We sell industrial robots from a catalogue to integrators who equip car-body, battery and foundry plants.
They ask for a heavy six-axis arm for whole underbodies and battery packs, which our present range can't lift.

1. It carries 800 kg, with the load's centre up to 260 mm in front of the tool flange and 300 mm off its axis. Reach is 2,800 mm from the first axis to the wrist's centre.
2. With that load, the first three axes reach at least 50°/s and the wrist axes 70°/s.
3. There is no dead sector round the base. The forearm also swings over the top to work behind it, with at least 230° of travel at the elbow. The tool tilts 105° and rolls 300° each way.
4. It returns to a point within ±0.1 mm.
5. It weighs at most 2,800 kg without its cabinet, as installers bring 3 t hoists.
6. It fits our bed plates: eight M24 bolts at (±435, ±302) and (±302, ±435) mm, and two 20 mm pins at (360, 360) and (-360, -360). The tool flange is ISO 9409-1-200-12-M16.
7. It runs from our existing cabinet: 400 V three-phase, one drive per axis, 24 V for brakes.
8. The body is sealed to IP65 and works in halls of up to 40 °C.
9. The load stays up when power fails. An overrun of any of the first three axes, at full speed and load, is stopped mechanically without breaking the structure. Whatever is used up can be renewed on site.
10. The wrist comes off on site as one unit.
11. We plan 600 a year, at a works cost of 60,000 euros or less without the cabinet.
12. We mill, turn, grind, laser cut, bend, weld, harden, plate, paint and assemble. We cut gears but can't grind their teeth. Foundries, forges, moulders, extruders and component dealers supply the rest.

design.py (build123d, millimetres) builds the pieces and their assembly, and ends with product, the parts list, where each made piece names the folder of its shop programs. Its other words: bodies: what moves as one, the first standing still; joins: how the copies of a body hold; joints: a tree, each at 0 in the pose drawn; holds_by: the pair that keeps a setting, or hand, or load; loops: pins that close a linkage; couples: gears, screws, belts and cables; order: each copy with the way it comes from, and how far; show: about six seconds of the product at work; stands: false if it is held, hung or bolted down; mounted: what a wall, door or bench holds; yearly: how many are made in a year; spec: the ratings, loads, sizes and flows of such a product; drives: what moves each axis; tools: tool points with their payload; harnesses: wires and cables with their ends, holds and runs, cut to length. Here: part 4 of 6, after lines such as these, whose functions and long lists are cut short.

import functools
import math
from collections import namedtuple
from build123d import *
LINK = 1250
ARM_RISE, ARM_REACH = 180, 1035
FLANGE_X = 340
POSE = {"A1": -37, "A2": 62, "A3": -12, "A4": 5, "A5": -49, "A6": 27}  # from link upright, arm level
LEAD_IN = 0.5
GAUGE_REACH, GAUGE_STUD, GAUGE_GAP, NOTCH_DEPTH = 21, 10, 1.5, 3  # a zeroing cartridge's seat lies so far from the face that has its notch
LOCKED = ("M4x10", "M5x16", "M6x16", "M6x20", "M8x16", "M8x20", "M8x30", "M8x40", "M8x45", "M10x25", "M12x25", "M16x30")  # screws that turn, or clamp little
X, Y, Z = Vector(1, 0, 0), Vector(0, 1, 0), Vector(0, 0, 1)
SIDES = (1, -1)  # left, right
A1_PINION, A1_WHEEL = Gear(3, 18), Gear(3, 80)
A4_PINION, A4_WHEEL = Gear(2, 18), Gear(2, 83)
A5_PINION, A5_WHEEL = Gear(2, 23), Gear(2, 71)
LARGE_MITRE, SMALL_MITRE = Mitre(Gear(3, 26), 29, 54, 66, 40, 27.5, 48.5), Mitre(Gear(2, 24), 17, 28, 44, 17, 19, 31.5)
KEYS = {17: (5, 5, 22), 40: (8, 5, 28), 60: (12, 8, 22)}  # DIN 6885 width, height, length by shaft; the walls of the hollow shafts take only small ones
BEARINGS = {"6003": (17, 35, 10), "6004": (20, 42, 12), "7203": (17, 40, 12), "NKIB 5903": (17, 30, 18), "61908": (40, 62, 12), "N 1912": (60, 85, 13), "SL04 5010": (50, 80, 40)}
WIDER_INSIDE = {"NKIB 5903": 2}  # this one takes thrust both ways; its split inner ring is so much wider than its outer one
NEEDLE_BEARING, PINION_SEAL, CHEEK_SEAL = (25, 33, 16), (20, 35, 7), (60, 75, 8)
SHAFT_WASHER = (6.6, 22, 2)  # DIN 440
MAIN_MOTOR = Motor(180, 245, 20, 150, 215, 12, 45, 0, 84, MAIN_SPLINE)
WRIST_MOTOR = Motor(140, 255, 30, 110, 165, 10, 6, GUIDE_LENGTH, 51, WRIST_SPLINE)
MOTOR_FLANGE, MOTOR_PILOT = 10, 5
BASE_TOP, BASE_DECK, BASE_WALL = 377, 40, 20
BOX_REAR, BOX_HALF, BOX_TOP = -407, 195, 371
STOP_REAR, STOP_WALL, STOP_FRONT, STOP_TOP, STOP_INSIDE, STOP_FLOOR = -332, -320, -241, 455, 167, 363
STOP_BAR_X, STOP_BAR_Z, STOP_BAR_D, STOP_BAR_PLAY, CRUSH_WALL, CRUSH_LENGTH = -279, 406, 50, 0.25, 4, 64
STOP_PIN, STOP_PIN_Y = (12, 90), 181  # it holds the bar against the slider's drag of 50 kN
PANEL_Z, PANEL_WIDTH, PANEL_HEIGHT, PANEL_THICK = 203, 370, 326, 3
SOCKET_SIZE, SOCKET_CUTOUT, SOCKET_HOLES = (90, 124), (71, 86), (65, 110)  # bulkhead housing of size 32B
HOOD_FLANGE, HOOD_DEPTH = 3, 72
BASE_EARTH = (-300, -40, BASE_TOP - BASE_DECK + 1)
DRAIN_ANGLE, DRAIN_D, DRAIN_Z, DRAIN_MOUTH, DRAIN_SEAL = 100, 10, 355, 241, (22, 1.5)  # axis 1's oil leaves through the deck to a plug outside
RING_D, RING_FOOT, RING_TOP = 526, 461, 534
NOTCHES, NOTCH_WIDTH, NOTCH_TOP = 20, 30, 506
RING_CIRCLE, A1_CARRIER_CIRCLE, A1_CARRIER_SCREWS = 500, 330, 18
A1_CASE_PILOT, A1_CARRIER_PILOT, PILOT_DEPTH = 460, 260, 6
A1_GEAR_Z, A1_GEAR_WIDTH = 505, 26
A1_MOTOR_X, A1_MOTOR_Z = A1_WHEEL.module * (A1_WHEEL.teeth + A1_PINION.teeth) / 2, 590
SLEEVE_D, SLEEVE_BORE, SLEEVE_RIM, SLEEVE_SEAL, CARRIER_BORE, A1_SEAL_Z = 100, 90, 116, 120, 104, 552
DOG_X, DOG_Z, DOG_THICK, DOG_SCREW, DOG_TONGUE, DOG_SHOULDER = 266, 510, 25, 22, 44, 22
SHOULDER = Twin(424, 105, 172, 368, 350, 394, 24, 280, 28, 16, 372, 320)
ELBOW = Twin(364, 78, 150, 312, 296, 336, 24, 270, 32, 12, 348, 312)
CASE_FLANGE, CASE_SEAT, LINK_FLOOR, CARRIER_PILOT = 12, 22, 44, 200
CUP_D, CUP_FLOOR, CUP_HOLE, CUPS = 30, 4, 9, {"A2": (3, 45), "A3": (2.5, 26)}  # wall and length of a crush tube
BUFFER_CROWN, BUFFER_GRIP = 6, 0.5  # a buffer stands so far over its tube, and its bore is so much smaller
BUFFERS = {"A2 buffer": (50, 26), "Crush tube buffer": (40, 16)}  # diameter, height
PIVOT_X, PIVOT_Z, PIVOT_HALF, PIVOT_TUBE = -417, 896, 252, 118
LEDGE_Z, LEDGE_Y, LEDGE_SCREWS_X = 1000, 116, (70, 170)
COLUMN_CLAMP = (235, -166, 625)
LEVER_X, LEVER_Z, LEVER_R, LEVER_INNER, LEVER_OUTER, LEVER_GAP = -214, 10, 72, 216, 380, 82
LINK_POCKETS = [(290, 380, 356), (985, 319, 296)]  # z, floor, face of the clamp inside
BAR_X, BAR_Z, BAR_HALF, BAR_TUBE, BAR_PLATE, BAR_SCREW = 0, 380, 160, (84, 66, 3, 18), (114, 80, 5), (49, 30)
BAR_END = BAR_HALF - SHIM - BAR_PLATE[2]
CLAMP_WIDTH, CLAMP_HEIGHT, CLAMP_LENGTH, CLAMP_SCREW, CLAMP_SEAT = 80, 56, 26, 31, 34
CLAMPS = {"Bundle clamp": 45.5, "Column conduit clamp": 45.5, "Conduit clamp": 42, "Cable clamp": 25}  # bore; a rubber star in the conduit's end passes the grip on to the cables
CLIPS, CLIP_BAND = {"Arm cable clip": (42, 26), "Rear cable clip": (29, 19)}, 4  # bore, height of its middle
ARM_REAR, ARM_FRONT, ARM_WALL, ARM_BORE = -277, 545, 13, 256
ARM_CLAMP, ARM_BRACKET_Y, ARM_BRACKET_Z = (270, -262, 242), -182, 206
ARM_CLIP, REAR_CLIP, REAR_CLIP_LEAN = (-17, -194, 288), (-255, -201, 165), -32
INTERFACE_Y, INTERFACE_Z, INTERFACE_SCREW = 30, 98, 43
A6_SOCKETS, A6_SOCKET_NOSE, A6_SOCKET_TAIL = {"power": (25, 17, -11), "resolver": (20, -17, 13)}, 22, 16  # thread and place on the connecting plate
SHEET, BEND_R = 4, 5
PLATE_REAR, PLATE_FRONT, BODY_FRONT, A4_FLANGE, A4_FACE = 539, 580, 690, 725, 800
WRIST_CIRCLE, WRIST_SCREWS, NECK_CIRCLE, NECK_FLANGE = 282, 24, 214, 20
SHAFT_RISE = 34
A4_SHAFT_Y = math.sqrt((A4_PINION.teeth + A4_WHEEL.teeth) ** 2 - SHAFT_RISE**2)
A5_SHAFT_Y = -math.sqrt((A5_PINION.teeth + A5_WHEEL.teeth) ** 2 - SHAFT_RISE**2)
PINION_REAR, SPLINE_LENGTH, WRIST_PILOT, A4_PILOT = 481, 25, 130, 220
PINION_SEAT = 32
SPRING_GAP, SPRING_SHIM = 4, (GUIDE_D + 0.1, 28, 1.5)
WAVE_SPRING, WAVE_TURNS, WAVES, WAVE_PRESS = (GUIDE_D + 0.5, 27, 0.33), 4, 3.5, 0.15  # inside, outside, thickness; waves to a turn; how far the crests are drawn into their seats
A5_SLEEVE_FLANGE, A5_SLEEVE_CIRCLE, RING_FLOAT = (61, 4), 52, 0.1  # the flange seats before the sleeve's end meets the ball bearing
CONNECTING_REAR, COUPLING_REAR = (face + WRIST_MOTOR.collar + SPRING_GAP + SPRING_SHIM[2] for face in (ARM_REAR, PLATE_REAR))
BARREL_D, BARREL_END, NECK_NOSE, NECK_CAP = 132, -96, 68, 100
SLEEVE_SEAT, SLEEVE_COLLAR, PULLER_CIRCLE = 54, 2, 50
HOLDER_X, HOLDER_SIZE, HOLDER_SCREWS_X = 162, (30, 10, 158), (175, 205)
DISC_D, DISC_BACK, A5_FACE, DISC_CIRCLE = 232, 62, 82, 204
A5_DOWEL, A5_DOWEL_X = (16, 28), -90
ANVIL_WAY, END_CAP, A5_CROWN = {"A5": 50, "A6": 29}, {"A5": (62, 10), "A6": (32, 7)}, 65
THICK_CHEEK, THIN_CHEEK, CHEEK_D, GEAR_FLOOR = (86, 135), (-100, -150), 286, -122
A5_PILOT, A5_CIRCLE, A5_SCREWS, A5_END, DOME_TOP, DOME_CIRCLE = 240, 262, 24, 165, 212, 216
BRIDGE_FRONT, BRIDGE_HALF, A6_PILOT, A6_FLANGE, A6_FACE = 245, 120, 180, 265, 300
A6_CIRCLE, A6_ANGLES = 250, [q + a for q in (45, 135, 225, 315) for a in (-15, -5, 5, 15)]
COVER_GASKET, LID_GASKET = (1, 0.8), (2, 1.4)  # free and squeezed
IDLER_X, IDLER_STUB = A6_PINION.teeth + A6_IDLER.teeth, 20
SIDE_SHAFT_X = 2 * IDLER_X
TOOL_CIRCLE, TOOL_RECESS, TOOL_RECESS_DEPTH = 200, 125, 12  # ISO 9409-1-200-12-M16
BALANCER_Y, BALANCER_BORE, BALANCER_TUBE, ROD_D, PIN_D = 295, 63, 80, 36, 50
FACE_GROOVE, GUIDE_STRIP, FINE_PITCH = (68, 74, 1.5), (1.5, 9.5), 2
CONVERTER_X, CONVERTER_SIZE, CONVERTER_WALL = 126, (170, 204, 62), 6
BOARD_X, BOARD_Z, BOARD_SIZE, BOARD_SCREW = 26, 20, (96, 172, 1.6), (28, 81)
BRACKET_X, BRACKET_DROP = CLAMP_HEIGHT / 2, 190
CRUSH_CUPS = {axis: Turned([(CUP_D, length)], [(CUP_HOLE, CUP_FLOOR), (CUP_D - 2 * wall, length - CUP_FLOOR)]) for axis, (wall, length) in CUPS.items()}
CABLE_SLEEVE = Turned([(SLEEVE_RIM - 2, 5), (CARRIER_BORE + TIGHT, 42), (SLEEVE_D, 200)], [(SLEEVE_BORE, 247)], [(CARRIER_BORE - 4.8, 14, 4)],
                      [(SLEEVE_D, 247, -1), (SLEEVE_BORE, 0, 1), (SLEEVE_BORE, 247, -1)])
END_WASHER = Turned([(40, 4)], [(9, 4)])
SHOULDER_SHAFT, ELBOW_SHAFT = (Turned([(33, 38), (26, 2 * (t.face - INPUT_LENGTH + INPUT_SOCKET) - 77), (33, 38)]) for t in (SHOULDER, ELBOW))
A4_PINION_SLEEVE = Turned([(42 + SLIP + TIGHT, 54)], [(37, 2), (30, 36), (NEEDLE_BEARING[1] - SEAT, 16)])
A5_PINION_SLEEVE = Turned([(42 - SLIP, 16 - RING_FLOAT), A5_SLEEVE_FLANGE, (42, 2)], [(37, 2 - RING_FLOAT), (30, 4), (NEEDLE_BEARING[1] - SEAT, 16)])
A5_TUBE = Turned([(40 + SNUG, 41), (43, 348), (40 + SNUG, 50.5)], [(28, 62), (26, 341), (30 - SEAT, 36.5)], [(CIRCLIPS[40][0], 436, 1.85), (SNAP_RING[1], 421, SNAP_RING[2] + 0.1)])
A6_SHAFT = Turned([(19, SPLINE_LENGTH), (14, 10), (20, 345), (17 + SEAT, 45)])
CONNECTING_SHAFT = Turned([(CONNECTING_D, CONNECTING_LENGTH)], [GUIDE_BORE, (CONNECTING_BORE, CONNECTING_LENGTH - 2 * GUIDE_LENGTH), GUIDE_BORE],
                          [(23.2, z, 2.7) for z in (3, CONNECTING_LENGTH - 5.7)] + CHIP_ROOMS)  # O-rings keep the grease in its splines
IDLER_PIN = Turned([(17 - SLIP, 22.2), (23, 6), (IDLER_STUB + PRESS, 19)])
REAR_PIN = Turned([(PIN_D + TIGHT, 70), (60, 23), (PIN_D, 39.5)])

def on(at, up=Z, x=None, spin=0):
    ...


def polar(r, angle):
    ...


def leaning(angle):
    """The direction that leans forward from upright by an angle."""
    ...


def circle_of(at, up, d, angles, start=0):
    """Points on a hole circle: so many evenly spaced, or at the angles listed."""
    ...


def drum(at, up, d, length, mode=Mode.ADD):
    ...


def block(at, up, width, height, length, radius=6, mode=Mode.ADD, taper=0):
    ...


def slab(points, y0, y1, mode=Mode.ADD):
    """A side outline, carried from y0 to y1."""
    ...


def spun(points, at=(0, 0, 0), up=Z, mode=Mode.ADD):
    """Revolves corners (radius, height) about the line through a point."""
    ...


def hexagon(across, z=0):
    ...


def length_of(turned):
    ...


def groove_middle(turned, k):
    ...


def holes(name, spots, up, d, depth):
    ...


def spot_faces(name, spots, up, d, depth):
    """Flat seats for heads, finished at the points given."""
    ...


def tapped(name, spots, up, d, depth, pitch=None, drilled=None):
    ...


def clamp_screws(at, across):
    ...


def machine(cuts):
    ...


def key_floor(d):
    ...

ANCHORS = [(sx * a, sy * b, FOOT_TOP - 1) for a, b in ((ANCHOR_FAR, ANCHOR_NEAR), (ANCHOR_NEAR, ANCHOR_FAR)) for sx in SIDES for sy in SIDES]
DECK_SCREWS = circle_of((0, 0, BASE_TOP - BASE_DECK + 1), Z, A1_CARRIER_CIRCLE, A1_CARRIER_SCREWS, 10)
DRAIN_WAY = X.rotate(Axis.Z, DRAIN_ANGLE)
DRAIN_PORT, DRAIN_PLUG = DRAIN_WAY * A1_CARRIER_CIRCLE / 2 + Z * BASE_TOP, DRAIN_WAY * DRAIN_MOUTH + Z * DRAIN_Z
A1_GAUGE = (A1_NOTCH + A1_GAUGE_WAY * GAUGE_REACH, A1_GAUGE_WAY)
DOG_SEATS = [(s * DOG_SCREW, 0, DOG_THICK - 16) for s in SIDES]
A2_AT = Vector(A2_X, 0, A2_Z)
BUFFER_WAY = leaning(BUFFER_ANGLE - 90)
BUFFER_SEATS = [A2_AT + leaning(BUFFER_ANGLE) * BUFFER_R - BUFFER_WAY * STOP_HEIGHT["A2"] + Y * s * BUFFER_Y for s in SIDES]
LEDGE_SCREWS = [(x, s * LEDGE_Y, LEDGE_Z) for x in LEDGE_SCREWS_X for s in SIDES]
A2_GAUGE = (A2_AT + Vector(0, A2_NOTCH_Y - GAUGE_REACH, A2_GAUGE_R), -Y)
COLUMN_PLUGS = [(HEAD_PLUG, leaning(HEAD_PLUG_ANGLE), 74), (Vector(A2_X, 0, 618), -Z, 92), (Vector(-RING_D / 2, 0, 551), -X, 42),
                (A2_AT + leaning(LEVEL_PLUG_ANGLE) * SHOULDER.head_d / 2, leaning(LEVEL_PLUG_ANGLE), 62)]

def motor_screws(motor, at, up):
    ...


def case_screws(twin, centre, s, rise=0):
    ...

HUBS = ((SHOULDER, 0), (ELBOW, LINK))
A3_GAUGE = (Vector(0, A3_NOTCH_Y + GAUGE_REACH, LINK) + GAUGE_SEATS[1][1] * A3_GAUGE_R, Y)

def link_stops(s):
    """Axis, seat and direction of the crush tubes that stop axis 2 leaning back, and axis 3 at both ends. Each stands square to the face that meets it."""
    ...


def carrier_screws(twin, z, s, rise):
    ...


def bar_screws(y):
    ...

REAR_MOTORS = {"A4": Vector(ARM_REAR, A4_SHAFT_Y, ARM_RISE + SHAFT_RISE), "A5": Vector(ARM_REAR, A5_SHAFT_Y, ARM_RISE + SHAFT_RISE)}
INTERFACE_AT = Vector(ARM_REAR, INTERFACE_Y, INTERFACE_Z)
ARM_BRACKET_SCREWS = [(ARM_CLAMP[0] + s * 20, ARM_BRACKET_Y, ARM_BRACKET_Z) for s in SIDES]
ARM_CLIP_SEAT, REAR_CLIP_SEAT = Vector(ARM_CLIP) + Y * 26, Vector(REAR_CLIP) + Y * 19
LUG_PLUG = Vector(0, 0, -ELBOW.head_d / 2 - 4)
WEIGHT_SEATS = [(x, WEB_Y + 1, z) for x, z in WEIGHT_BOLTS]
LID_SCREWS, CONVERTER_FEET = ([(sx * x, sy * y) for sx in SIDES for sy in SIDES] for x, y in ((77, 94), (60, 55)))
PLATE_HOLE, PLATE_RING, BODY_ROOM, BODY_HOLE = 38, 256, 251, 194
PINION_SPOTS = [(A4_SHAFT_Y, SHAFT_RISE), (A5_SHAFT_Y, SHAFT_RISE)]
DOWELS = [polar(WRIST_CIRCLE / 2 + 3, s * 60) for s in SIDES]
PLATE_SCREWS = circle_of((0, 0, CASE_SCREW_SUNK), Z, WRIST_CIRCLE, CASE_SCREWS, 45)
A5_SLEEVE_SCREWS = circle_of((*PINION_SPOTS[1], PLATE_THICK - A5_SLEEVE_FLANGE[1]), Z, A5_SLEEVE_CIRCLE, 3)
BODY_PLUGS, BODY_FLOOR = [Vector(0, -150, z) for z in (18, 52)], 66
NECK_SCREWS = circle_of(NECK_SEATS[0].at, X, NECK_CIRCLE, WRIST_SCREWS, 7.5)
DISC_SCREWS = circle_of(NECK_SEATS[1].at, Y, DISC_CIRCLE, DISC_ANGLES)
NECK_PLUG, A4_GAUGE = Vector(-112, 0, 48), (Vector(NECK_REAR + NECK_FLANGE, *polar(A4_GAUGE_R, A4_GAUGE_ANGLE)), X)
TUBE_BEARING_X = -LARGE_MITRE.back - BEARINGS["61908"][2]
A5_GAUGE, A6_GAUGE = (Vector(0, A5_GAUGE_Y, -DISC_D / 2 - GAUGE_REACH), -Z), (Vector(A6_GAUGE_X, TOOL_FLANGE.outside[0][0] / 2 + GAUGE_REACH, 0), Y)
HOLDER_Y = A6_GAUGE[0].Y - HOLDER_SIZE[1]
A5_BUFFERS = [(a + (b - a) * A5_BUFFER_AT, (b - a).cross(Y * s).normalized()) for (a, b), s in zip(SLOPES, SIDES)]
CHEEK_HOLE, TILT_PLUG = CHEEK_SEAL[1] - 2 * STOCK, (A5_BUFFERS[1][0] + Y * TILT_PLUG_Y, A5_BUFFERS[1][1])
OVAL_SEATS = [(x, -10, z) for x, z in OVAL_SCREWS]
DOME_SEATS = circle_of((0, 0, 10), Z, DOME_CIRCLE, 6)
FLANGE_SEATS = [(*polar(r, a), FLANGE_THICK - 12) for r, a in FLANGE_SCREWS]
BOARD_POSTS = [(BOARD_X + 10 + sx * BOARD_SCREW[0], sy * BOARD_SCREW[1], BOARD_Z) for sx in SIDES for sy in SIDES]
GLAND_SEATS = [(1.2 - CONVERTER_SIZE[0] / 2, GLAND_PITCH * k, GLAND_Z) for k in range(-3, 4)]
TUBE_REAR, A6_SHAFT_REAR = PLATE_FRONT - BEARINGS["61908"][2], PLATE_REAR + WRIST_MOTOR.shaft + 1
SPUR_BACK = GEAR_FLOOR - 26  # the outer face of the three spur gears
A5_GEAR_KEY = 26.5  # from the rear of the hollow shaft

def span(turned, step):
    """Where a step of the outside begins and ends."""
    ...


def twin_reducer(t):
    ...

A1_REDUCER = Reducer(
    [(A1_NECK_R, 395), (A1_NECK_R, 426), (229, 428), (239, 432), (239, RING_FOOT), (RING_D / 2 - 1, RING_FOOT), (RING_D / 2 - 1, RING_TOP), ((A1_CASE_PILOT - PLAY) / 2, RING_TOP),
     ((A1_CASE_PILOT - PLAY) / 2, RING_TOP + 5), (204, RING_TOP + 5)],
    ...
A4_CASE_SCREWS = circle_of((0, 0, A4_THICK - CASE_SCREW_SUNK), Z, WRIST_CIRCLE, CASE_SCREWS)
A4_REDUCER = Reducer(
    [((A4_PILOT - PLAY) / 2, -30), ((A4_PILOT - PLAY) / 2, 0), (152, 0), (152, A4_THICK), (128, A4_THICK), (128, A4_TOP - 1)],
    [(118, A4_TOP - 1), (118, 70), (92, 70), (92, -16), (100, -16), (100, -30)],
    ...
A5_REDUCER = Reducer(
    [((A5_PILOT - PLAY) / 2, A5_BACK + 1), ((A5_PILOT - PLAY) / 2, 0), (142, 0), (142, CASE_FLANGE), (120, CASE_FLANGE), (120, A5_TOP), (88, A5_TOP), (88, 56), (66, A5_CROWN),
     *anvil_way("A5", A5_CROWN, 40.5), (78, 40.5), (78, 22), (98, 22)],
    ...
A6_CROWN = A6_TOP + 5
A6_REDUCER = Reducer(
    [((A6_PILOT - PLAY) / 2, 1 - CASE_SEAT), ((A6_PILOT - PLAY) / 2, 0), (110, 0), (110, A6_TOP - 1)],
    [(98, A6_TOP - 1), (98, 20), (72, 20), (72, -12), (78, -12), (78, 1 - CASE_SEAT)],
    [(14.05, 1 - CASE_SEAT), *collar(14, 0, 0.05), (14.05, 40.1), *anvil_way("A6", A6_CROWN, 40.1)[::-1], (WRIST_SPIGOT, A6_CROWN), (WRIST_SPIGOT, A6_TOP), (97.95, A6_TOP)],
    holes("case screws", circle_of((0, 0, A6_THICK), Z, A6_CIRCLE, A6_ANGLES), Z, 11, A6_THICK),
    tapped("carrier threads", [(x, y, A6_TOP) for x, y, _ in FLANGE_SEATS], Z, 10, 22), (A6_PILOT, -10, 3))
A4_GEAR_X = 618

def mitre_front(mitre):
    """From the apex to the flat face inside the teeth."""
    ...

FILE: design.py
def make_key(d):
    width, height, length = KEYS[d]
    with BuildPart() as key:
        block((key_floor(d), 0, 0), X, width, length, height, width / 2)
    return key.part


def make_ring(inside, outside, height):
    with BuildPart() as ring:
        spun([(inside / 2, 0), (outside / 2, 0), (outside / 2, height), (inside / 2, height)])
    return ring.part


def make_dowel(d, length):
    with BuildPart() as dowel:
        drum((0, 0, 0), Z, d, length)
        chamfer(dowel.edges().filter_by(GeomType.CIRCLE), 1)
    return dowel.part


def make_cup_seal(inside, outside, height):
    """Its lips, on top, stand out before it is fitted."""
    r0, r1, flare = inside / 2, outside / 2, 0.35
    with BuildPart() as seal:
        spun([(r0, 0), (r1, 0), (r1 + flare, height), (r1 - 1, height), ((r0 + r1) / 2, height / 2), (r0 + 1, height), (r0 - flare, height)])
    return seal.part


def make_shaft_seal(inside, outside, height):
    return make_ring(inside, outside + 0.4, height)


def make_end_cap(bore, width):
    return make_ring(0, bore + 0.4, width)  # a steel cup in a rubber skin, which takes the squeeze


def make_wave_spring():
    """Flat wire, coiled on edge from crest to crest. The waves of the end turns run out, so that all their crests lie on the seats."""
    inside, outside, thickness = WAVE_SPRING
    level = lambda turn: min(max(turn, 0), WAVE_TURNS) * (SPRING_GAP + 2 * WAVE_PRESS) / WAVE_TURNS - WAVE_PRESS
    height = lambda turn: level(turn - 1) + (level(turn) - level(turn - 1) - thickness - 0.01) * math.sin(math.pi * WAVES * turn) ** 2
    turns = [0.5 + k / (8 * WAVES) for k in range(round(8 * WAVES * WAVE_TURNS) + 1)]
    with BuildPart() as spring:
        rims = [Edge.make_spline([Vector(*polar(d / 2, 360 * turn), height(turn)) for turn in turns], parameters=turns) for d in (inside, outside)]
        add(Solid.extrude(Face.make_surface_from_curves(*rims), Z * thickness))
    return spring.part


def make_oil_plug():
    with BuildPart() as plug:  # its thread is tapered 1:16
        drum((0, 0, -9), Z, 18, 10)
        extrude(hexagon(8, 1), 6, dir=-Z, mode=Mode.SUBTRACT)
    return plug.part


def make_v_ring():
    r = SLEEVE_D / 2
    with BuildPart() as ring:  # its lip is drawn into the face that it presses on
        spun([(r - 0.3, 3.5), (r + 1.5, 3.5), (r + 4.6, -0.3), (r + 5.8, -0.3), (r + 2.8, 4.5), (r + 5.8, 4.5), (r + 4, 11), (r - 0.3, 11)])
    return ring.part


def make_guide_ring(inside, outside):
    with BuildPart() as ring:
        add(make_ring(inside, outside, GUIDE_STRIP[1]))
        Box(outside, 2, 30, align=(Align.MIN, Align.CENTER, Align.CENTER), mode=Mode.SUBTRACT)
    return ring.part


def make_circlip(inside, outside, thickness, gap=2):
    with BuildPart() as clip:
        add(make_ring(inside, outside, thickness))
        Box(outside, gap, 4, align=(Align.MIN, Align.CENTER, Align.CENTER), mode=Mode.SUBTRACT)
    return clip.part


def make_bearing_ring(size, outer):
    inside, outside, width = BEARINGS[size]
    race = inside + 0.32 * (outside - inside)
    r, rolling = race / 2 + 0.02 * outer, 0.15 * (outside - inside)
    rim = 0.85 * outside / 2 + 0.15 * inside / 2
    track = [(r, 0.25 * width), (r + rolling, 0.3 * width), (r + rolling, 0.7 * width), (r, 0.75 * width)]
    with BuildPart() as ring:
        if outer:  # with the cage, which lies behind the rings' faces
            spun([(outside / 2, 0), (rim, 0), (r, 0.2), *track, (r, width - 0.2), (rim, width), (outside / 2, width)])
        else:
            width += WIDER_INSIDE.get(size, 0)
            spun([(inside / 2, 0), (r, 0), *track, (r, width), (inside / 2, width)])
    return ring.part


CAP_HEADS = {4: (7, 3), 5: (8.5, 4), 6: (10, 5), 8: (13, 6), 10: (16, 8), 12: (18, 10), 16: (24, 14)}  # ISO 4762: head, key
HEX_HEADS = {8: (13, 5.3), 20: (30, 12.5), 24: (36, 15)}  # ISO 4017: across flats, height


def make_cap_screw(d, length):
    head, key = CAP_HEADS[d]
    with BuildPart() as screw:
        spun([(0, -length), (d / 2 - 0.6, -length), (d / 2, 0.6 - length), (d / 2, 0), (head / 2, 0), (head / 2, 0.9 * d), (head / 2 - 0.09 * d, d), (0, d)])
        extrude(hexagon(key, d), 0.55 * d, dir=-Z, mode=Mode.SUBTRACT)
    return screw.part


def make_hex_bolt(d, length):
    across, height = HEX_HEADS[d]
    with BuildPart() as bolt:
        extrude(hexagon(across), height, dir=Z)
        spun([(0, 0), (across / 2, 0), (0.6 * across, 0.2 * height), (0.6 * across, 0.8 * height), (across / 2, height), (0, height)], mode=Mode.INTERSECT)
        drum((0, 0, 0), -Z, d, length)
    return bolt.part


def make_nut(d, across, height):
    with BuildPart() as nut:
        extrude(hexagon(across), height, dir=Z)
        drum((0, 0, 0), Z, d, height, Mode.SUBTRACT)
    return nut.part


def make_push_on_buffer(d, height):
    """Its crown lies on the end of a crush tube, at z = 0. The steel disc that is moulded in under the crown is not drawn"""
    inner, foot = (CUP_D - BUFFER_GRIP) / 2, BUFFER_CROWN - height
    with BuildPart() as buffer:
        spun([(0, 0), (inner, 0), (inner, foot), (d / 2, foot), (d / 2, BUFFER_CROWN, d / 16), (0, BUFFER_CROWN)])
    return buffer.part


def make_stud_part(d, length, head_d, height):
    """Buffers and cartridges: a round head on a threaded stud."""
    with BuildPart() as part:
        spun([(0, -length), (d / 2, -length), (d / 2, 0), (head_d / 2, 0), (head_d / 2, height, head_d / 16), (0, height)])
    return part.part


def make_gauge_cartridge():
    with BuildPart() as cartridge:  # its pin is drawn at rest; the zeroing tool presses it into the notch
        add(make_stud_part(8, GAUGE_STUD, 14, 10))
        spun([(0, GAUGE_GAP - GAUGE_REACH), (2, GAUGE_GAP - GAUGE_REACH + 3), (2, 0), (0, 0)])
    return cartridge.part


def make_valve(height):
    with BuildPart() as valve:
        drum((0, 0, -10), Z, 12, 10 + height)
        extrude(hexagon(17), 9, dir=Z)
    return valve.part


def make_accumulator():
    with BuildPart() as accumulator:  # the stout shell of 0.75 l, which the stroke needs, without its diaphragm
        spun([(3, -12), (9, -12), (9, 0), (11, 0), (11, 12), (54, 13, 40), (54, 141, 40), (10, 142), (10, 150, 2), (0, 150),
              (0, 137), (48, 135, 35), (48, 19, 35), (3, 18)])
        extrude(hexagon(27), 11, dir=Z)
        drum((0, 0, -1), Z, 6, 14, Mode.SUBTRACT)
    return accumulator.part


def make_bellows():
    folds = [(47 - 0.9 * k - 4 * (k % 2), 24 + 6 * k) for k in range(13)]
    with BuildPart() as bellows:  # it shields the gland's wiper, and the rod slides through its small end
        spun([(30, 0), (47, 0), *folds, (34, 104), (ROD_D / 2 + 0.2, 104), (ROD_D / 2 + 0.2, 99), *((r - 4, z) for r, z in folds[::-1]), (30, 14)])
    return bellows.part


CLAMP_CUTS = tapped("threads", clamp_screws((0, 0, 0), X), -Z, 8, CLAMP_HEIGHT / 2)
CLAMP_SEATS = clamp_screws((0, 0, CLAMP_SEAT), X)
CLAMP_HOLES = holes("screw holes", CLAMP_SEATS, Z, 9, CLAMP_SEAT) + spot_faces("counterbores", CLAMP_SEATS, Z, 14, CLAMP_HEIGHT)


def make_clamp(name, half, cuts=CLAMP_HOLES):
    """The foot or the cap of a split clamp, drawn shut."""
    with BuildPart() as clamp:
        slab([(-CLAMP_WIDTH / 2, 0), (CLAMP_WIDTH / 2, 0), (CLAMP_WIDTH / 2, CLAMP_HEIGHT, 26), (-CLAMP_WIDTH / 2, CLAMP_HEIGHT, 26)], -CLAMP_LENGTH / 2, CLAMP_LENGTH / 2)
        drum((0, -CLAMP_LENGTH, CLAMP_HEIGHT / 2), Y, CLAMPS[name], 2 * CLAMP_LENGTH, Mode.SUBTRACT)
        split(bisect_by=Plane.XY.offset(CLAMP_HEIGHT / 2), keep=half)
        machine(cuts)
    return clamp.part


def clip_screws(name, above=0):
    d, rise = CLIPS[name]
    return [(s * (d / 2 + CLIP_BAND + 4.5), 0, rise + above) for s in SIDES]


def clip_threads(name):
    return tapped("threads", clip_screws(name), Z, 4, 6)


def make_clip(name, half):
    """The saddle, with its stud, or the cap of a split clip."""
    d, rise = CLIPS[name]
    with BuildPart() as clip:
        drum((0, -9, rise), Y, d + 2 * CLIP_BAND, 18)
        block((0, 0, rise + CLIP_BAND), -Z, d + 2 * CLIP_BAND + 18, 14, CLIP_BAND + 6, 3)
        spun([(0, -10), (4, -10), (4, 0), (7, 0), (7, rise), (0, rise)])
        drum((0, -10, rise), Y, d, 20, Mode.SUBTRACT)
        split(bisect_by=Plane.XY.offset(rise), keep=half)
        machine(clip_threads(name) if half == Keep.BOTTOM else holes("screw holes", clip_screws(name, CLIP_BAND), Z, 4.5, CLIP_BAND))
    return clip.part


def make_a6_socket(kind):
    r = A6_SOCKETS[kind][0] / 2
    with BuildPart() as socket:  # it comes on its lead, and goes through the plate from behind
        spun([(0, -A6_SOCKET_TAIL), (r - 1, -A6_SOCKET_TAIL), (r - 1, -3), (r + 3, -3), (r + 3, 0), (r, 0), (r, A6_SOCKET_NOSE), (0, A6_SOCKET_NOSE)])
    return socket.part


def make_gland():
    with BuildPart() as gland:
        spun([(0, -8), (6, -8), (6, 5.5), (8.35, 5.5), (8.35, 16), (6, 22), (0, 22)])
        extrude(hexagon(15), 3.5, dir=Z)
        Cylinder(3.4, 60, mode=Mode.SUBTRACT)
    return gland.part


SOCKET_SCREWS = [Vector(u * SOCKET_HOLES[0] / 2, v * SOCKET_HOLES[1] / 2) for u in SIDES for v in SIDES]

POWER_SOCKET_CUTS = tapped("threads", SOCKET_SCREWS, -Z, 5, 12)


def make_power_socket():
    lever = SOCKET_SIZE[1] / 2 - 8
    with BuildPart() as socket:
        block((0, 0, 0), Z, *SOCKET_SIZE, 29, 4)
        block((0, 0, -10), Z, *(size - 2 for size in SOCKET_CUTOUT), 10, 3)
        block((0, 0, 14), Z, *(size - 1 for size in SOCKET_CUTOUT), 20, 3, Mode.SUBTRACT)
        for v in SIDES:  # locking lever
            block((20, v * lever, 20), Z, 12, 5, 26, 2)
        drum((20, -lever - 4, 44), Y, 13, 2 * lever + 8)
        machine(POWER_SOCKET_CUTS)
    return socket.part


def make_socket_hood():
    with BuildPart() as hood:  # it shuts the wire side of the power socket in; its gland's insert is drawn without the holes for the cables
        block((0, 0, 0), Z, *SOCKET_SIZE, HOOD_FLANGE, 4)
        block((0, 0, 0), Z, *(size + 10 for size in SOCKET_CUTOUT), HOOD_DEPTH - 18, 8)
        drum((0, 0, HOOD_DEPTH), -Z, 66, 20)
        block((0, 0, 0), Z, *(size + 4 for size in SOCKET_CUTOUT), HOOD_DEPTH - 21, 5, Mode.SUBTRACT)
        machine(holes("screw holes", SOCKET_SCREWS, -Z, 5.5, HOOD_FLANGE))
    return hood.part


def make_data_socket():
    with BuildPart() as socket:
        spun([(0, -12), (10, -12), (10, 0), (14, 0), (14, 3), (10, 3), (10, 18), (8, 18), (8, 6), (0, 6)])
    return socket.part


# ================================================================ where everything sits, and the order of assembly
FRAME = {"base": Location(), "column": Rot(0, 0, POSE["A1"])}
FRAME["link"] = FRAME["column"] * Pos(A2_AT) * Rot(0, POSE["A2"], 0)
FRAME["arm"] = FRAME["link"] * Pos(0, 0, LINK) * Rot(0, POSE["A3"], 0)
FRAME["neck"] = FRAME["arm"] * Pos(ARM_REACH, 0, ARM_RISE) * Rot(POSE["A4"], 0, 0)
FRAME["tilt"] = FRAME["neck"] * Rot(0, POSE["A5"], 0)
FRAME["flange"] = FRAME["tilt"] * Rot(POSE["A6"] + 90, 0, 0)
RIDES_ON = {"A1 stop": "base", "A1 centre gear": "column", "A1 rotor": "column", "A2 rotor": "link", "A3 rotor": "link", "A4 input": "arm", "A4 rotor": "arm", "A5 rotor": "arm",
            "A5 hollow shaft": "neck", "A5 input": "neck", "A6 rotor": "neck", "A6 cross shaft": "tilt", "A6 idler": "tilt", "A6 side shaft": "tilt", "A6 input": "tilt"}
CARRIED = {"A5 rotor": "A5 rotor with A4", "A6 rotor": "A6 rotor with A5"}
RIDES_ON.update({share: RIDES_ON[rotor] for rotor, share in CARRIED.items()})
FRAME.update({body: FRAME[link] for body, link in RIDES_ON.items()})
HAND = {1: "left", -1: "right"}


def rod_line(lean):
    """From the balancer's rear pin to the lever's pin."""
    return A2_AT + Vector(LEVER_X, 0, LEVER_Z).rotate(Axis.Y, lean) - Vector(PIVOT_X, 0, PIVOT_Z)


ROD_LINE = rod_line(POSE["A2"])
for side, hand in HAND.items():
    FRAME[hand + " cylinder"] = FRAME["column"] * Pos(PIVOT_X, side * BALANCER_Y, PIVOT_Z) * Rot(0, -math.degrees(math.atan2(ROD_LINE.Z, ROD_LINE.X)), 0)
    FRAME[hand + " rod"] = FRAME[hand + " cylinder"] * Pos(ROD_LINE.length, 0, 0)
PLACES, BODIES, JOINS = {}, {body: [] for body in FRAME}, []


def spot(body, point):
    return [round(v, 3) for v in (FRAME[body] * Pos(Vector(point))).position]


def way(body, direction):
    return [round(v, 6) for v in (FRAME[body] * Pos(Vector(direction))).position - FRAME[body].position]


def place(piece, body, *locations):
    """Notes copies of a piece on a body, and gives their names."""
    first = len(PLACES.setdefault(piece, [])) + 1
    PLACES[piece] += [FRAME[body] * at for at in locations or [Location()]]
    names = [f"{piece}-{n}" for n in range(first, len(PLACES[piece]) + 1)]
    BODIES[body] += names
    return names


def copies(piece, shape):
    return [at * shape for at in PLACES[piece]]


def join(names, host, how="press"):
    JOINS.extend([name, host[0], how] for name in names)
    return names


def start(names):
    return [{"put": names}]


def put(names, body, direction, travel):
    return [{"put": names, "from": way(body, direction), "travel": travel}]


def lead(names, body, *moves):
    return [{"put": names, "path": [way(body, move) for move in moves]}]


def unit(name, steps, body, direction, travel):
    """Builds a group aside, and puts it in."""
    return [{"group": name, "steps": steps}] + put(["@" + name], body, direction, travel)


def screw_name(size):
    return "Screw " + size + " with thread lock" * (size in LOCKED)


def screws(size, body, spots, up):
    return put(place(screw_name(size), body, *(on(at, up) for at in spots)), body, up, int(size.split("x")[1]) + 3)


def fed_screws(size, body, spots, up, side):
    """Screws in a narrow gap, which are brought to their holes from both sides."""
    halves = {s: [on(at, up) for at in spots if s * side.dot(Vector(at)) > 0] for s in SIDES}
    return [step for s, half in halves.items() for step in lead(place(screw_name(size), body, *half), body, up * (int(size.split("x")[1]) + 1), side * s * 250)]


def o_ring(groove, body, at, direction):
    d, z, cord = groove
    return put(place(f"O-ring {round(d - 1.6 * cord)}x{cord}", body, at * Pos(0, 0, z)), body, direction, 100)


def oil_plug(body, at, up):
    return put(place("Magnetic oil plug", body, on(at, up)), body, up, 60)


def gauge(body, at, up):
    return put(place("Gauge cartridge", body, on(at, up)), body, up, GAUGE_REACH + 2)


def crush_stop(axis, buffer, body, at, up):
    """A crush tube, the screw inside it, and the buffer that is pushed on over its mouth."""
    tube, length = place(axis + " crush tube", body, on(at, up)), length_of(CRUSH_CUPS[axis])
    steps = put(tube, body, up, 20) + put(place(screw_name("M8x16"), body, on(at + up * CUP_FLOOR, up)), body, up, length + 15)
    return steps + put(join(place(buffer, body, on(at + up * length, up)), tube), body, up, BUFFERS[buffer][1])


def cap_steps(name, body, at):
    """Closes a split clamp or clip over the cables."""
    up = at.z_axis.direction
    size, seats = ("M4x10", clip_screws(name, CLIP_BAND)) if name in CLIPS else ("M8x45" if name == "Column conduit clamp" else "M8x16", CLAMP_SEATS)
    return put(place(name + " cap", body, at), body, up, 25) + screws(size, body, [(at * Pos(Vector(p))).position for p in seats], up)


# The clamps and clips that stand open on the robot until the cable set lies in them.
SADDLES = {"Bundle clamp": ("column", on((BRACKET_X, 0, LEDGE_Z - BRACKET_DROP), -X)),
           "Column conduit clamp": ("column", on(COLUMN_CLAMP, -Y, Z)), "Conduit clamp": ("arm", on(ARM_CLAMP)), "Arm cable clip": ("arm", on(ARM_CLIP_SEAT, -Y, Z)),
           "Rear cable clip": ("arm", on(REAR_CLIP_SEAT, -Y, leaning(REAR_CLIP_LEAN)))}


def saddle(name):
    body, at = SADDLES[name]
    return put(place(name, body, at), body, at.z_axis.direction, 20)


def bearing(size, at, inner_body, shaft, outer_body, housing):
    """Both rings of a bearing, placed in the frame of the outer one's body. A ring with no shaft or housing named is a sliding fit."""
    inner = place(f"Bearing {size} inner ring", inner_body, FRAME[inner_body].inverse() * FRAME[outer_body] * at)
    outer = place(f"Bearing {size} outer ring", outer_body, at)
    return (join(inner, shaft) if shaft else inner) + (join(outer, housing) if housing else outer)


def motor_steps(axis, kind, motor, body, at, up, x, spin=0, extra=None):
    where = on(at, up, x)
    names = place(kind + " motor", body, where) + place(kind + " motor rotor", axis + " rotor", FRAME[axis + " rotor"].inverse() * FRAME[body] * on(at, up, spin=spin))
    steps = start(names) + o_ring((motor.pilot, -MOTOR_PILOT / 2, 2), body, where, -up) + (extra or [])
    return unit(axis + " motor", steps, body, up, 200) + screws(f"M{motor.screw}x25", body, motor_screws(motor, Vector(at) + up * MOTOR_FLANGE, up), up)


def meshing(spin, toward, gear, mate):
    """The turn of a gear that meshes with one that is turned by spin."""
    return toward + 180 + 180 / mate.teeth + (toward - spin) * gear.teeth / mate.teeth


def fit_base():
    base = place("Base", "base")
    bar_at = Vector(STOP_BAR_X, 0, STOP_BAR_Z)
    bar = place("Stop bar", "base", on(bar_at - Y * BOX_HALF, Y, Z))
    return [
        *start(base),
        *put(place("Anchor washer", "base", *(on(at) for at in ANCHORS)), "base", Z, 20),
        *put(place("Anchor bolt", "base", *(on(Vector(at) + Z * 4) for at in ANCHORS)), "base", Z, 70),
        *put(place("Stop slider", "A1 stop", Pos(bar_at)), "base", Z, 100),
        *put(place("Crush tube", "base", *(on(bar_at + Y * s * STOP_INSIDE, -Y * s) for s in SIDES)), "base", Z, 100),
        *put(join(place("A1 buffer", "base", *(on(bar_at + Y * s * (STOP_INSIDE - CRUSH_LENGTH), -Y * s) for s in SIDES)), bar), "base", Z, 100),
        *put(bar, "base", Y, 400),
        *put(join(place("Stop pin", "base", Pos(STOP_BAR_X, STOP_PIN_Y, STOP_TOP - STOP_PIN[1])), base), "base", Z, 100),
        *screws("M8x16", "base", [BASE_EARTH], -Z),
        *put(place("O-ring 18x2", "base", Pos(DRAIN_PORT - Z * DRAIN_SEAL[1] / 2)), "base", Z, 10),
        *oil_plug("base", DRAIN_PLUG, DRAIN_WAY),
    ]


def fit_twins(axis, twin, body, centre, z):
    """Both reducers of axis 2 or 3, and the cross shaft between them."""
    steps, shaft = [], SHOULDER_SHAFT if twin is SHOULDER else ELBOW_SHAFT
    for s in SIDES:
        at = on(Vector(centre) + Y * s * twin.seat, Y * s)
        names = place(axis + " reducer case", body, at) + place(axis + " reducer carrier", "link", on((0, s * twin.seat, z), Y * s))
        names += place(axis + " reducer input gear", axis + " rotor", on((0, s * twin.face, z), Y * s))
        steps += unit(f"{axis} {HAND[s]} reducer", start(names) + o_ring(twin_reducer(twin).groove, body, at, -Y * s), body, Y * s, 240)
        steps += screws("M12x35", body, case_screws(twin, centre, s, CASE_FLANGE), Y * s)
        if s > 0:
            steps += put(place(axis + " cross shaft", axis + " rotor", on((0, -length_of(shaft) / 2, z), Y)), body, -Y, 300)
    return steps


CONVERTER = Pos(CONVERTER_X, 0, LEDGE_Z + SHEET)


def fit_column():
    column = place("Column", "column")
    steps = start(column) + put(join(place("A1 shaft seal", "column", Pos(0, 0, A1_SEAL_Z)), column), "column", -Z, 40)
    for s in SIDES:
        steps += put(join(place("Rear pin", "column", on((PIVOT_X, s * (PIVOT_HALF - span(REAR_PIN, 0)[1]), PIVOT_Z), Y * s, Z)), column), "column", Y * s, 80)
    reducer = place("A1 reducer carrier", "base") + place("A1 reducer case", "column") + place("A1 reducer centre gear", "A1 centre gear")
    sleeve_at = Pos(0, 0, BASE_TOP - PILOT_DEPTH + 1 - span(CABLE_SLEEVE, 0)[1])
    sleeve = start(join(place("Cable sleeve", "base", sleeve_at), reducer)) + put(place("O-ring 99x3", "base", sleeve_at * Pos(0, 0, groove_middle(CABLE_SLEEVE, 0))), "base", Z, 240)
    sealed = o_ring(A1_REDUCER.groove, "column", Location(), Z) + unit("cable sleeve", sleeve, "base", -Z, 260)
    steps += unit("A1 reducer", start(reducer) + sealed, "base", -Z, 100) + put(join(place("V-ring", "base", Pos(0, 0, A1_MOTOR_Z)), sleeve[0]["put"]), "base", Z, 40)
    steps += screws("M12x90", "column", circle_of((0, 0, RING_FOOT), Z, RING_CIRCLE, NOTCHES, 9), -Z)
    spin, pinion_at = meshing(0, 0, A1_WHEEL, A1_PINION), Vector(A1_MOTOR_X, 0, A1_GEAR_Z)
    pinion = put(place("A1 pinion", "A1 rotor", on(pinion_at, spin=spin)), "column", -Z, 50) + put(place("End washer", "A1 rotor", on(pinion_at, -Z)), "column", -Z, 10)
    pinion += screws("M8x30", "A1 rotor", [pinion_at - Z * length_of(END_WASHER)], -Z)
    motor = motor_steps("A1", "A1", MAIN_MOTOR, "column", (A1_MOTOR_X, 0, A1_MOTOR_Z), Z, Y, spin, pinion)
    motor[1:2] = lead(["@A1 motor"], "column", Z * 124, X * -250, Z * 500)
    inside = lambda points, rise=0: [CONVERTER.position + Vector(p) + Z * rise for p in points]
    clamp_at = SADDLES["Bundle clamp"][1].position
    converter = [
        *start(place("Converter bracket", "column", Pos(BRACKET_X, 0, LEDGE_Z))),
        *saddle("Bundle clamp"),
        *screws("M8x20", "column", clamp_screws(clamp_at + X * SHEET, Y), X),
        *put(place("Converter box", "column", CONVERTER), "column", Z, 20),
        *screws("M4x10", "column", inside([(x, y, -SHEET) for x, y in CONVERTER_FEET]), -Z),
        *put(place("Cable gland", "column", *(on(at, -X) for at in inside(GLAND_SEATS))), "column", -X, 15),
        *put(place("Converter board", "column", CONVERTER * Pos(BOARD_X, 0, BOARD_Z)), "column", Z, 60),
        *screws("M4x10", "column", inside(BOARD_POSTS, BOARD_SIZE[2]), Z),
    ]
    return [
        *unit("column", steps, "column", Z, 250),
        *screws("M16x70", "base", DECK_SCREWS, -Z),
        *put(place("Stop dog", "column", on((DOG_X, 0, DOG_Z), X)), "column", X, 20),
        *screws("M16x30", "column", [(DOG_X + z, x, DOG_Z) for x, _, z in DOG_SEATS], X),
        *motor,
        *unit("converter", converter, "column", Z, 300),
        *screws("M8x20", "column", [(x, y, z + SHEET) for x, y, z in LEDGE_SCREWS], Z),
        *fit_twins("A2", SHOULDER, "column", A2_AT, 0),
        *(step for at in BUFFER_SEATS for step in crush_stop("A2", "A2 buffer", "column", at, BUFFER_WAY)),
        *(step for at, up, _ in COLUMN_PLUGS for step in oil_plug("column", at, up)),
        *gauge("base", *A1_GAUGE),
        *gauge("column", *A2_GAUGE),
    ]


def fit_link(s):
    out = Y * s
    steps = start(place(HAND[s].capitalize() + " link", "link"))
    for axis, at, up in link_stops(s):
        steps += crush_stop(axis, "Crush tube buffer", "link", at, up)
    if s > 0:
        steps += gauge("link", *A3_GAUGE)
    steps = unit(HAND[s] + " link", steps, "link", out, 250)
    return steps + screws("M16x70", "link", carrier_screws(SHOULDER, 0, s, LINK_FLOOR), out)


def fit_arm():
    bracket_at = Vector(ARM_CLAMP[0], ARM_BRACKET_Y, ARM_CLAMP[2] - SHEET)
    return unit("arm", [
        *start(place("Arm", "arm")),
        *fit_twins("A3", ELBOW, "arm", (0, 0, 0), LINK),
        *oil_plug("arm", LUG_PLUG, -Z),
        *saddle("Arm cable clip"),
        *saddle("Rear cable clip"),
        *put(place("Conduit bracket", "arm", on(bracket_at, Z, -Y)), "arm", -Y, 20),
        *screws("M8x16", "arm", [Vector(at) - Y * SHEET for at in ARM_BRACKET_SCREWS], -Y),
        *saddle("Conduit clamp"),
        *screws("M8x20", "arm", clamp_screws(Vector(ARM_CLAMP) - Z * SHEET, X), -Z),
    ], "link", -Y, 200)


def fit_crossbar():
    bar = place("Crossbar", "link", on((BAR_X, 0, BAR_Z), Y))
    steps = start(bar)
    for s in SIDES:  # TIG welded all round
        steps += put(join(place("Crossbar plate", "link", on((BAR_X, s * BAR_END, BAR_Z), Y * s)), bar, "weld"), "link", Y * s, 20)
    steps = unit("crossbar", steps, "link", Z, 120)
    for s in SIDES:
        steps += put(place("Crossbar shim", "link", on((BAR_X, s * BAR_HALF, BAR_Z), -Y * s)), "link", Z, 120)
        steps += fed_screws("M6x16", "link", bar_screws(s * BAR_END), -Y * s, X)
    return steps


def fit_clamps():
    """The cable set comes finished and tested. The links' clamps are closed on it outside, drawn in with it, and screwed on through the wall."""
    steps = saddle("Column conduit clamp") + [step for name, where in SADDLES.items() for step in cap_steps(name, *where)]
    for s, names in ((1, ("Cable clamp", "Cable clamp")), (-1, ("Bundle clamp", "Conduit clamp"))):
        for name, (z, floor, inside), (_, hub) in zip(names, LINK_POCKETS, HUBS):
            out, at = Y * s, on((0, s * inside, z), -Y * s)
            foot = place(name, "link", at)
            steps += [{"group": "closed " + foot[0], "steps": start(foot) + cap_steps(name, "link", at)}, *lead(["@closed " + foot[0]], "link", out * -1, Z * (hub - z), out * 150)]
            steps += screws("M8x40", "link", clamp_screws((0, s * floor, z), X), out)
    return steps


def along_arm(x, y=0, z=0, spin=0):
    return on((x, y, ARM_RISE + z), X, spin=spin)


def end_screw(body, at, up):
    return put(place("Shaft washer", body, on(at, up)), body, up, 10) + screws("M6x16", body, [at + up * SHAFT_WASHER[2]], up)


def sprung_end(rotor, at):
    """Shims and wave spring behind a toothed sleeve. Grease keeps them there until the motor's shaft passes through."""
    steps = put(place("Shim ring 20", rotor, on(at, -X)), "arm", -X, 20)
    return steps + put(place("Wave spring", CARRIED.get(rotor, rotor), on(at - X * SPRING_SHIM[2], -X)), "arm", -X, 20)


def keyed_mitre(mitre, body, shaft, apex, toward):
    """Shim, key and mitre gear on a shaft, and the screw or circlip that holds them."""
    key_at = apex * Pos(0, 0, -mitre.key)
    width, height, length = KEYS[mitre.bore]
    gear = place("Large mitre gear" if mitre is LARGE_MITRE else "Small mitre gear", body, apex)
    steps = put(place(f"Shim ring {mitre.bore}", body, apex * Pos(0, 0, -mitre.back)), body, toward, 50)
    steps += lead(place(f"Key {width}x{height}x{length}", body, key_at), body, key_at.x_axis.direction * 4, toward * 50) + put(join(gear, shaft), body, toward, 50)
    front = apex.position - toward * mitre_front(mitre)
    return steps + (end_screw(body, front, toward) if mitre is SMALL_MITRE else put(join(place("Large circlip", body, on(front, toward)), shaft, "snap"), body, toward, 30))


def spur_cartridge(body, holder, housing, x, cheek=None):
    """A gear shaft with its two bearings, spacer, sleeve and mitre gear. One sleeve also carries the bearing of the thin cheek, against its collar.
    A tube that passes over the pinion presses it in by the collar, and four screws in the collar draw it out: neither force goes through the balls."""
    sleeve = join(place("Bearing sleeve", holder, on((x, GEAR_FLOOR - SLEEVE_COLLAR, 0), Y)), housing)
    shaft = place("A6 pinion shaft", body, on((x, SPUR_BACK, 0), Y))
    return unit(body, [
        *start(sleeve),
        *(put(bearing("N 1912", on((x, GEAR_FLOOR, 0), Y), holder, sleeve, "tilt", cheek), holder, Y, 90) if cheek else []),
        *put(bearing("7203", on((x, GEAR_FLOOR, 0), Y), body, shaft, holder, sleeve), holder, -Y, 20),
        *put(shaft, holder, -Y, 120),
        *put(place("Bearing spacer", body, on((x, GEAR_FLOOR + BEARINGS["7203"][2], 0), Y)), holder, Y, 100),
        *put(bearing("7203", on((x, -SMALL_MITRE.back, 0), -Y), body, shaft, holder, sleeve), holder, Y, 45),
        *keyed_mitre(SMALL_MITRE, body, shaft, on((x, 0, 0), Y), Y),
    ], holder, -Y, 140)


TUBE_SPIN = 180 / LARGE_MITRE.gear.teeth
A6_SPIN = 180 / SMALL_MITRE.gear.teeth - POSE["A5"]
PINION_SPIN = {"A4": meshing(0, math.degrees(math.atan2(SHAFT_RISE, A4_SHAFT_Y)), A4_WHEEL, A4_PINION),
               "A5": meshing(TUBE_SPIN + POSE["A4"], math.degrees(math.atan2(SHAFT_RISE, A5_SHAFT_Y)), A5_WHEEL, A5_PINION)}

def fit_hand():
    """Neck and tilt housing, with the gear trains and reducers of axes 5 and 6."""
    neck, tilt = place("Neck", "neck"), place("Tilt housing", "tilt")
    tube = place("A5 hollow shaft", "A5 hollow shaft", on((TUBE_REAR - ARM_REACH, 0, 0), X, spin=TUBE_SPIN))
    shaft = place("A6 shaft", "A6 rotor", on((A6_SHAFT_REAR - ARM_REACH, 0, 0), X, spin=A6_SPIN))
    shafts = [
        *start(tube),
        *put(bearing("61908", on((TUBE_BEARING_X, 0, 0), X), "A5 hollow shaft", tube, "neck", neck), "neck", X, 50),
        *keyed_mitre(LARGE_MITRE, "A5 hollow shaft", tube, on((0, 0, 0), X, spin=TUBE_SPIN), X),
        *put(bearing("NKIB 5903", on((A6_SHAFT_REAR - ARM_REACH + span(A6_SHAFT, 3)[0], 0, 0), X), "A6 rotor", shaft, "A5 hollow shaft", tube), "neck", X, 40),
        *put(join(place("Snap ring", "A5 hollow shaft", on((TUBE_REAR - ARM_REACH + A5_TUBE.grooves[1][1], 0, 0), X)), tube, "snap"), "neck", X, 30),
        *put(shaft, "neck", -X, 470),
        *keyed_mitre(SMALL_MITRE, "A6 rotor", shaft, on((0, 0, 0), X, spin=A6_SPIN), X),
    ]
    a5_at, a6_at = on((0, THICK_CHEEK[1], 0), Y), on((BRIDGE_FRONT, 0, 0), X)
    a5_input = place("A5 reducer input shaft", "A5 input", on((0, 0, 0), Y))
    a5 = start(place("A5 reducer case", "tilt", a5_at) + place("A5 reducer carrier", "neck", a5_at) + a5_input) + o_ring(A5_REDUCER.groove, "tilt", a5_at, -Y)
    a5 += o_ring(A5_REDUCER.carrier_groove, "neck", a5_at, -Y) + keyed_mitre(LARGE_MITRE, "A5 input", a5_input, on((0, 0, 0), -Y), -Y)
    a5 += put(join(place("A5 end cap", "tilt", a5_at * Pos(0, 0, A5_CROWN - END_CAP["A5"][1])), ["A5 reducer case-1"]), "tilt", Y, 20)
    spin = 180 / SMALL_MITRE.gear.teeth
    a6_input = place("A6 reducer input shaft", "A6 input", on((SIDE_SHAFT_X, 0, 0), X, spin=spin))
    a6 = start(place("A6 reducer case", "tilt", a6_at) + place("A6 reducer carrier", "flange", a6_at) + a6_input) + o_ring(A6_REDUCER.groove, "tilt", a6_at, -X)
    a6 += keyed_mitre(SMALL_MITRE, "A6 input", a6_input, on((SIDE_SHAFT_X, 0, 0), -X, spin=-spin), -X)
    a6 += put(join(place("A6 end cap", "flange", a6_at * Pos(0, 0, A6_CROWN - END_CAP["A6"][1])), ["A6 reducer carrier-1"]), "tilt", X, 20)
    idler_at, pin_at = on((IDLER_X, SPUR_BACK - 1, 0), Y), Vector(IDLER_X, GEAR_FLOOR + 1 - span(IDLER_PIN, 1)[1], 0)
    pin, idler = join(place("Idler pin", "tilt", on(pin_at, Y)), tilt), place("Idler gear", "A6 idler", idler_at)
    idler_steps = start(idler) + [step for z, side in ((0, -Y), (12, Y)) for step in put(bearing("6003", idler_at * Pos(0, 0, z), "tilt", None, "A6 idler", idler), "tilt", side, 30)]
    cover_at = Y * (THIN_CHEEK[1] - COVER_GASKET[1])
    flange = place("Tool flange", "flange", on((A6_FACE, 0, 0), X))
    return [
        *start(neck),
        *unit("inner shafts", shafts, "neck", X, 560),
        *put(join(place("Neck end cap", "neck", on((NECK_NOSE - 12, 0, 0), X)), neck), "neck", X, 20),
        *oil_plug("neck", NECK_PLUG, Z),
        *unit("tilt housing", start(tilt) + [step for at, up in A5_BUFFERS for step in put(place("Link buffer", "tilt", on(at, up)), "tilt", up, 15)], "tilt", X, 330),
        *put(join(place("A5 dowel", "neck", on((A5_DOWEL_X, A5_FACE - A5_DOWEL[1] / 2, 0), Y)), neck), "neck", Y, 80),  # through the empty seat, with the neck on its nest
        *unit("A5 reducer", a5, "tilt", Y, 130),
        *screws("M8x30", "tilt", circle_of((0, THICK_CHEEK[1] + CASE_FLANGE, 0), Y, A5_CIRCLE, A5_SCREWS), Y),
        *fed_screws("M10x40", "neck", DISC_SCREWS, -Y, leaning(POSE["A5"])),
        *put(join(place("Cheek seal", "tilt", on((0, THIN_CHEEK[0] - LEAD_IN, 0), -Y)), tilt), "tilt", -Y, 60),
        *spur_cartridge("A6 cross shaft", "neck", neck, 0, tilt),
        *spur_cartridge("A6 side shaft", "tilt", tilt, SIDE_SHAFT_X),
        *put(pin, "tilt", -Y, 60),
        *unit("idler", idler_steps, "tilt", -Y, 40),
        *end_screw("tilt", pin_at, -Y),
        *put(place("Cover gasket", "tilt", on((0, THIN_CHEEK[1], 0), -Y)), "tilt", -Y, 20),
        *put(place("Gear cover", "tilt", Pos(cover_at)), "tilt", -Y, 20),
        *screws("M6x20", "tilt", [Vector(at) + cover_at for at in OVAL_SEATS], -Y),
        *oil_plug("tilt", *TILT_PLUG),
        *put(place("Dome cover", "tilt", on((0, A5_END, 0), Y)), "tilt", Y, 50),
        *screws("M6x20", "tilt", [(p.X, A5_END + p.Z, p.Y) for p in DOME_SEATS], Y),
        *unit("A6 reducer", a6, "tilt", X, 90),
        *screws("M10x35", "tilt", circle_of((A6_FLANGE, 0, 0), X, A6_CIRCLE, A6_ANGLES), X),
        *put(flange, "flange", X, 20),
        *screws("M10x45", "flange", [(A6_FACE + z, x, y) for x, y, z in FLANGE_SEATS], X),
        *put(join(place("Flange cap", "flange", on((FLANGE_X - TOOL_RECESS_DEPTH, 0, 0), X)), flange, "glue"), "flange", X, 20),
        *put(place("Gauge holder", "tilt", on((HOLDER_X, HOLDER_Y + HOLDER_SIZE[1] / 2, 0), X, -Z)), "tilt", Y, 20),
        *screws("M8x20", "tilt", [(x, A6_GAUGE[0].Y, 0) for x in HOLDER_SCREWS_X], Y),
        *gauge("tilt", *A5_GAUGE),
        *gauge("tilt", *A6_GAUGE),
    ]


def fit_wrist():
    steps = fit_hand()
    tube = ["A5 hollow shaft-1"]
    a4_at = along_arm(BODY_FRONT)
    a4_input = place("A4 reducer input shaft", "A4 input", a4_at)
    a4 = start(place("A4 reducer case", "arm", a4_at) + place("A4 reducer carrier", "neck", on((BODY_FRONT - ARM_REACH, 0, 0), X)) + a4_input)
    a4 += o_ring(A4_REDUCER.groove, "arm", a4_at, -X) + o_ring(A4_REDUCER.carrier_groove, "neck", on((BODY_FRONT - ARM_REACH, 0, 0), X), X)
    a4 += put(place("Key 12x8x22", "A4 input", along_arm(A4_GEAR_X + 15)), "arm", Y, 10)
    a4 += put(join(place("A4 gear", "A4 input", along_arm(A4_GEAR_X)), a4_input), "arm", -X, 40)
    a4 += screws("M10x200", "arm", circle_of((A4_FLANGE, 0, ARM_RISE), X, WRIST_CIRCLE, WRIST_SCREWS, 7.5), X)  # put in here, but tightened only once the wrist sits on the arm
    plate = place("Wrist plate", "arm", along_arm(ARM_FRONT))
    rear = start(plate) + put(join(place("Dowel pin", "arm", *(along_arm(PLATE_FRONT - 10, *at) for at in DOWELS)), plate), "arm", X, 20)
    seat_x = PLATE_FRONT - PINION_SEAT
    for axis, at, turned in zip(("A4", "A5"), PINION_SPOTS, (A4_PINION_SLEEVE, A5_PINION_SLEEVE)):
        flanged = turned is A5_PINION_SLEEVE
        rotor, sleeve_at = axis + " rotor", along_arm(seat_x + BEARINGS["6004"][2] + RING_FLOAT * flanged, *at)
        sleeve = place(axis + " pinion sleeve", "arm", sleeve_at)
        pinion = place(axis + " pinion shaft", rotor, along_arm(PINION_REAR, *at, PINION_SPIN[axis]))
        rear += put(bearing("6004", along_arm(seat_x, *at), rotor, pinion, "arm", None), "arm", X, 50) + put(sleeve if flanged else join(sleeve, plate), "arm", X, 40)
        if flanged:
            rear += screws("M4x10", "arm", [(PLATE_FRONT, p.X, ARM_RISE + p.Y) for p in A5_SLEEVE_SCREWS], X)
        rear += put(join(place("Needle bearing", "arm", sleeve_at * Pos(0, 0, length_of(turned) - NEEDLE_BEARING[2])), sleeve), "arm", X, 30) + put(pinion, "arm", X, 140)
        rear += put(join(place("Circlip", rotor, on((seat_x, at[0], ARM_RISE + at[1]), -X)), pinion, "snap"), "arm", -X, 75)
        rear += put(join(place("Pinion seal", "arm", along_arm(PLATE_REAR, *at)), plate), "arm", -X, 75)
    rear += put(place(f"O-ring {PLATE_RING}x3", "arm", along_arm(PLATE_FRONT - 0.8)), "arm", X, 80)
    steps += [
        *unit("A4 reducer", a4, "arm", -X, 260),
        *fed_screws("M10x40", "neck", NECK_SCREWS, X, Z),
        *gauge("neck", *A4_GAUGE),
        *put(place("Key 8x5x28", "A5 hollow shaft", on((TUBE_REAR - ARM_REACH + A5_GEAR_KEY, 0, 0), X, spin=TUBE_SPIN)), "neck", Y.rotate(Axis.X, TUBE_SPIN), 10),
        *put(join(place("A5 gear", "A5 hollow shaft", on((PLATE_FRONT - ARM_REACH, 0, 0), X, spin=TUBE_SPIN)), tube), "arm", -X, 50),
        *put(bearing("61908", along_arm(TUBE_REAR), "A5 hollow shaft", tube, "arm", None), "arm", -X, 30),
        *put(place("A6 coupling", "A6 rotor", on((COUPLING_REAR - ARM_REACH, 0, 0), X, spin=A6_SPIN)), "arm", -X, 80),
        *put(place("Wrist body", "arm", along_arm(PLATE_FRONT)), "arm", -X, 170),
        *(step for p in A4_CASE_SCREWS for step in lead(place(screw_name("M8x40"), "arm", a4_at * Pos(p)), "arm", X * 65, (a4_at * Pos(3 * p.X, 3 * p.Y)).position - a4_at.position)),
        *(step for at in BODY_PLUGS for step in oil_plug("arm", (along_arm(PLATE_FRONT) * Pos(at)).position, -Z)),
        *unit("wrist plate", rear, "arm", -X, 120),
        *screws("M8x40", "arm", [(along_arm(ARM_FRONT) * Pos(p)).position for p in PLATE_SCREWS], -X),
        *sprung_end("A6 rotor", Vector(COUPLING_REAR - ARM_REACH, 0, 0)),
        *motor_steps("A6", "A6", WRIST_MOTOR, "arm", (PLATE_REAR, 0, ARM_RISE), -X, Z, -A6_SPIN - POSE["A4"]),
    ]
    return unit("wrist", steps, "arm", X, 320)


def fit_rear():
    plate = start(place("Connecting plate", "arm", on(INTERFACE_AT, -X)))
    for (kind, (_, u, v)), nut in zip(A6_SOCKETS.items(), ("Power socket nut", "Data socket nut")):
        at = on(INTERFACE_AT, -X) * Pos(u, v)
        plate += put(place(f"A6 {kind} socket", "arm", at), "arm", X, 30) + put(place(nut, "arm", at * Pos(0, 0, PANEL_THICK)), "arm", -X, 30)
    steps = unit("connecting plate", plate, "arm", -X, 30)
    steps += screws("M6x16", "arm", [INTERFACE_AT + Y * s * INTERFACE_SCREW - X * PANEL_THICK for s in SIDES], -X)
    for axis, at in REAR_MOTORS.items():
        rotor, spin = axis + " rotor", PINION_SPIN[axis]
        shaft_at = on((CONNECTING_REAR, at.Y, at.Z), X, spin=spin)
        shaft = start(place("Connecting shaft", rotor, shaft_at))
        for k, out in enumerate((-X, X)):
            shaft += put(place("O-ring 20x2", rotor, shaft_at * Pos(0, 0, groove_middle(CONNECTING_SHAFT, k))), "arm", out, 15)
        steps += unit(axis + " connecting shaft", shaft, "arm", -X, 830)
        steps += sprung_end(rotor, shaft_at.position)
        steps += motor_steps(axis, "Rear", WRIST_MOTOR, "arm", at, -X, -Z, -spin)
    return steps + [
        *lead(place("Counterweight", "arm"), "arm", Y * -5, X * -300),
        *put(place("Counterweight washer", "arm", *(on(at, -Y) for at in WEIGHT_SEATS)), "arm", -Y, 10),
        *put(place("Counterweight bolt", "arm", *(on(Vector(at) - Y * 3, -Y) for at in WEIGHT_SEATS)), "arm", -Y, 95),
    ]
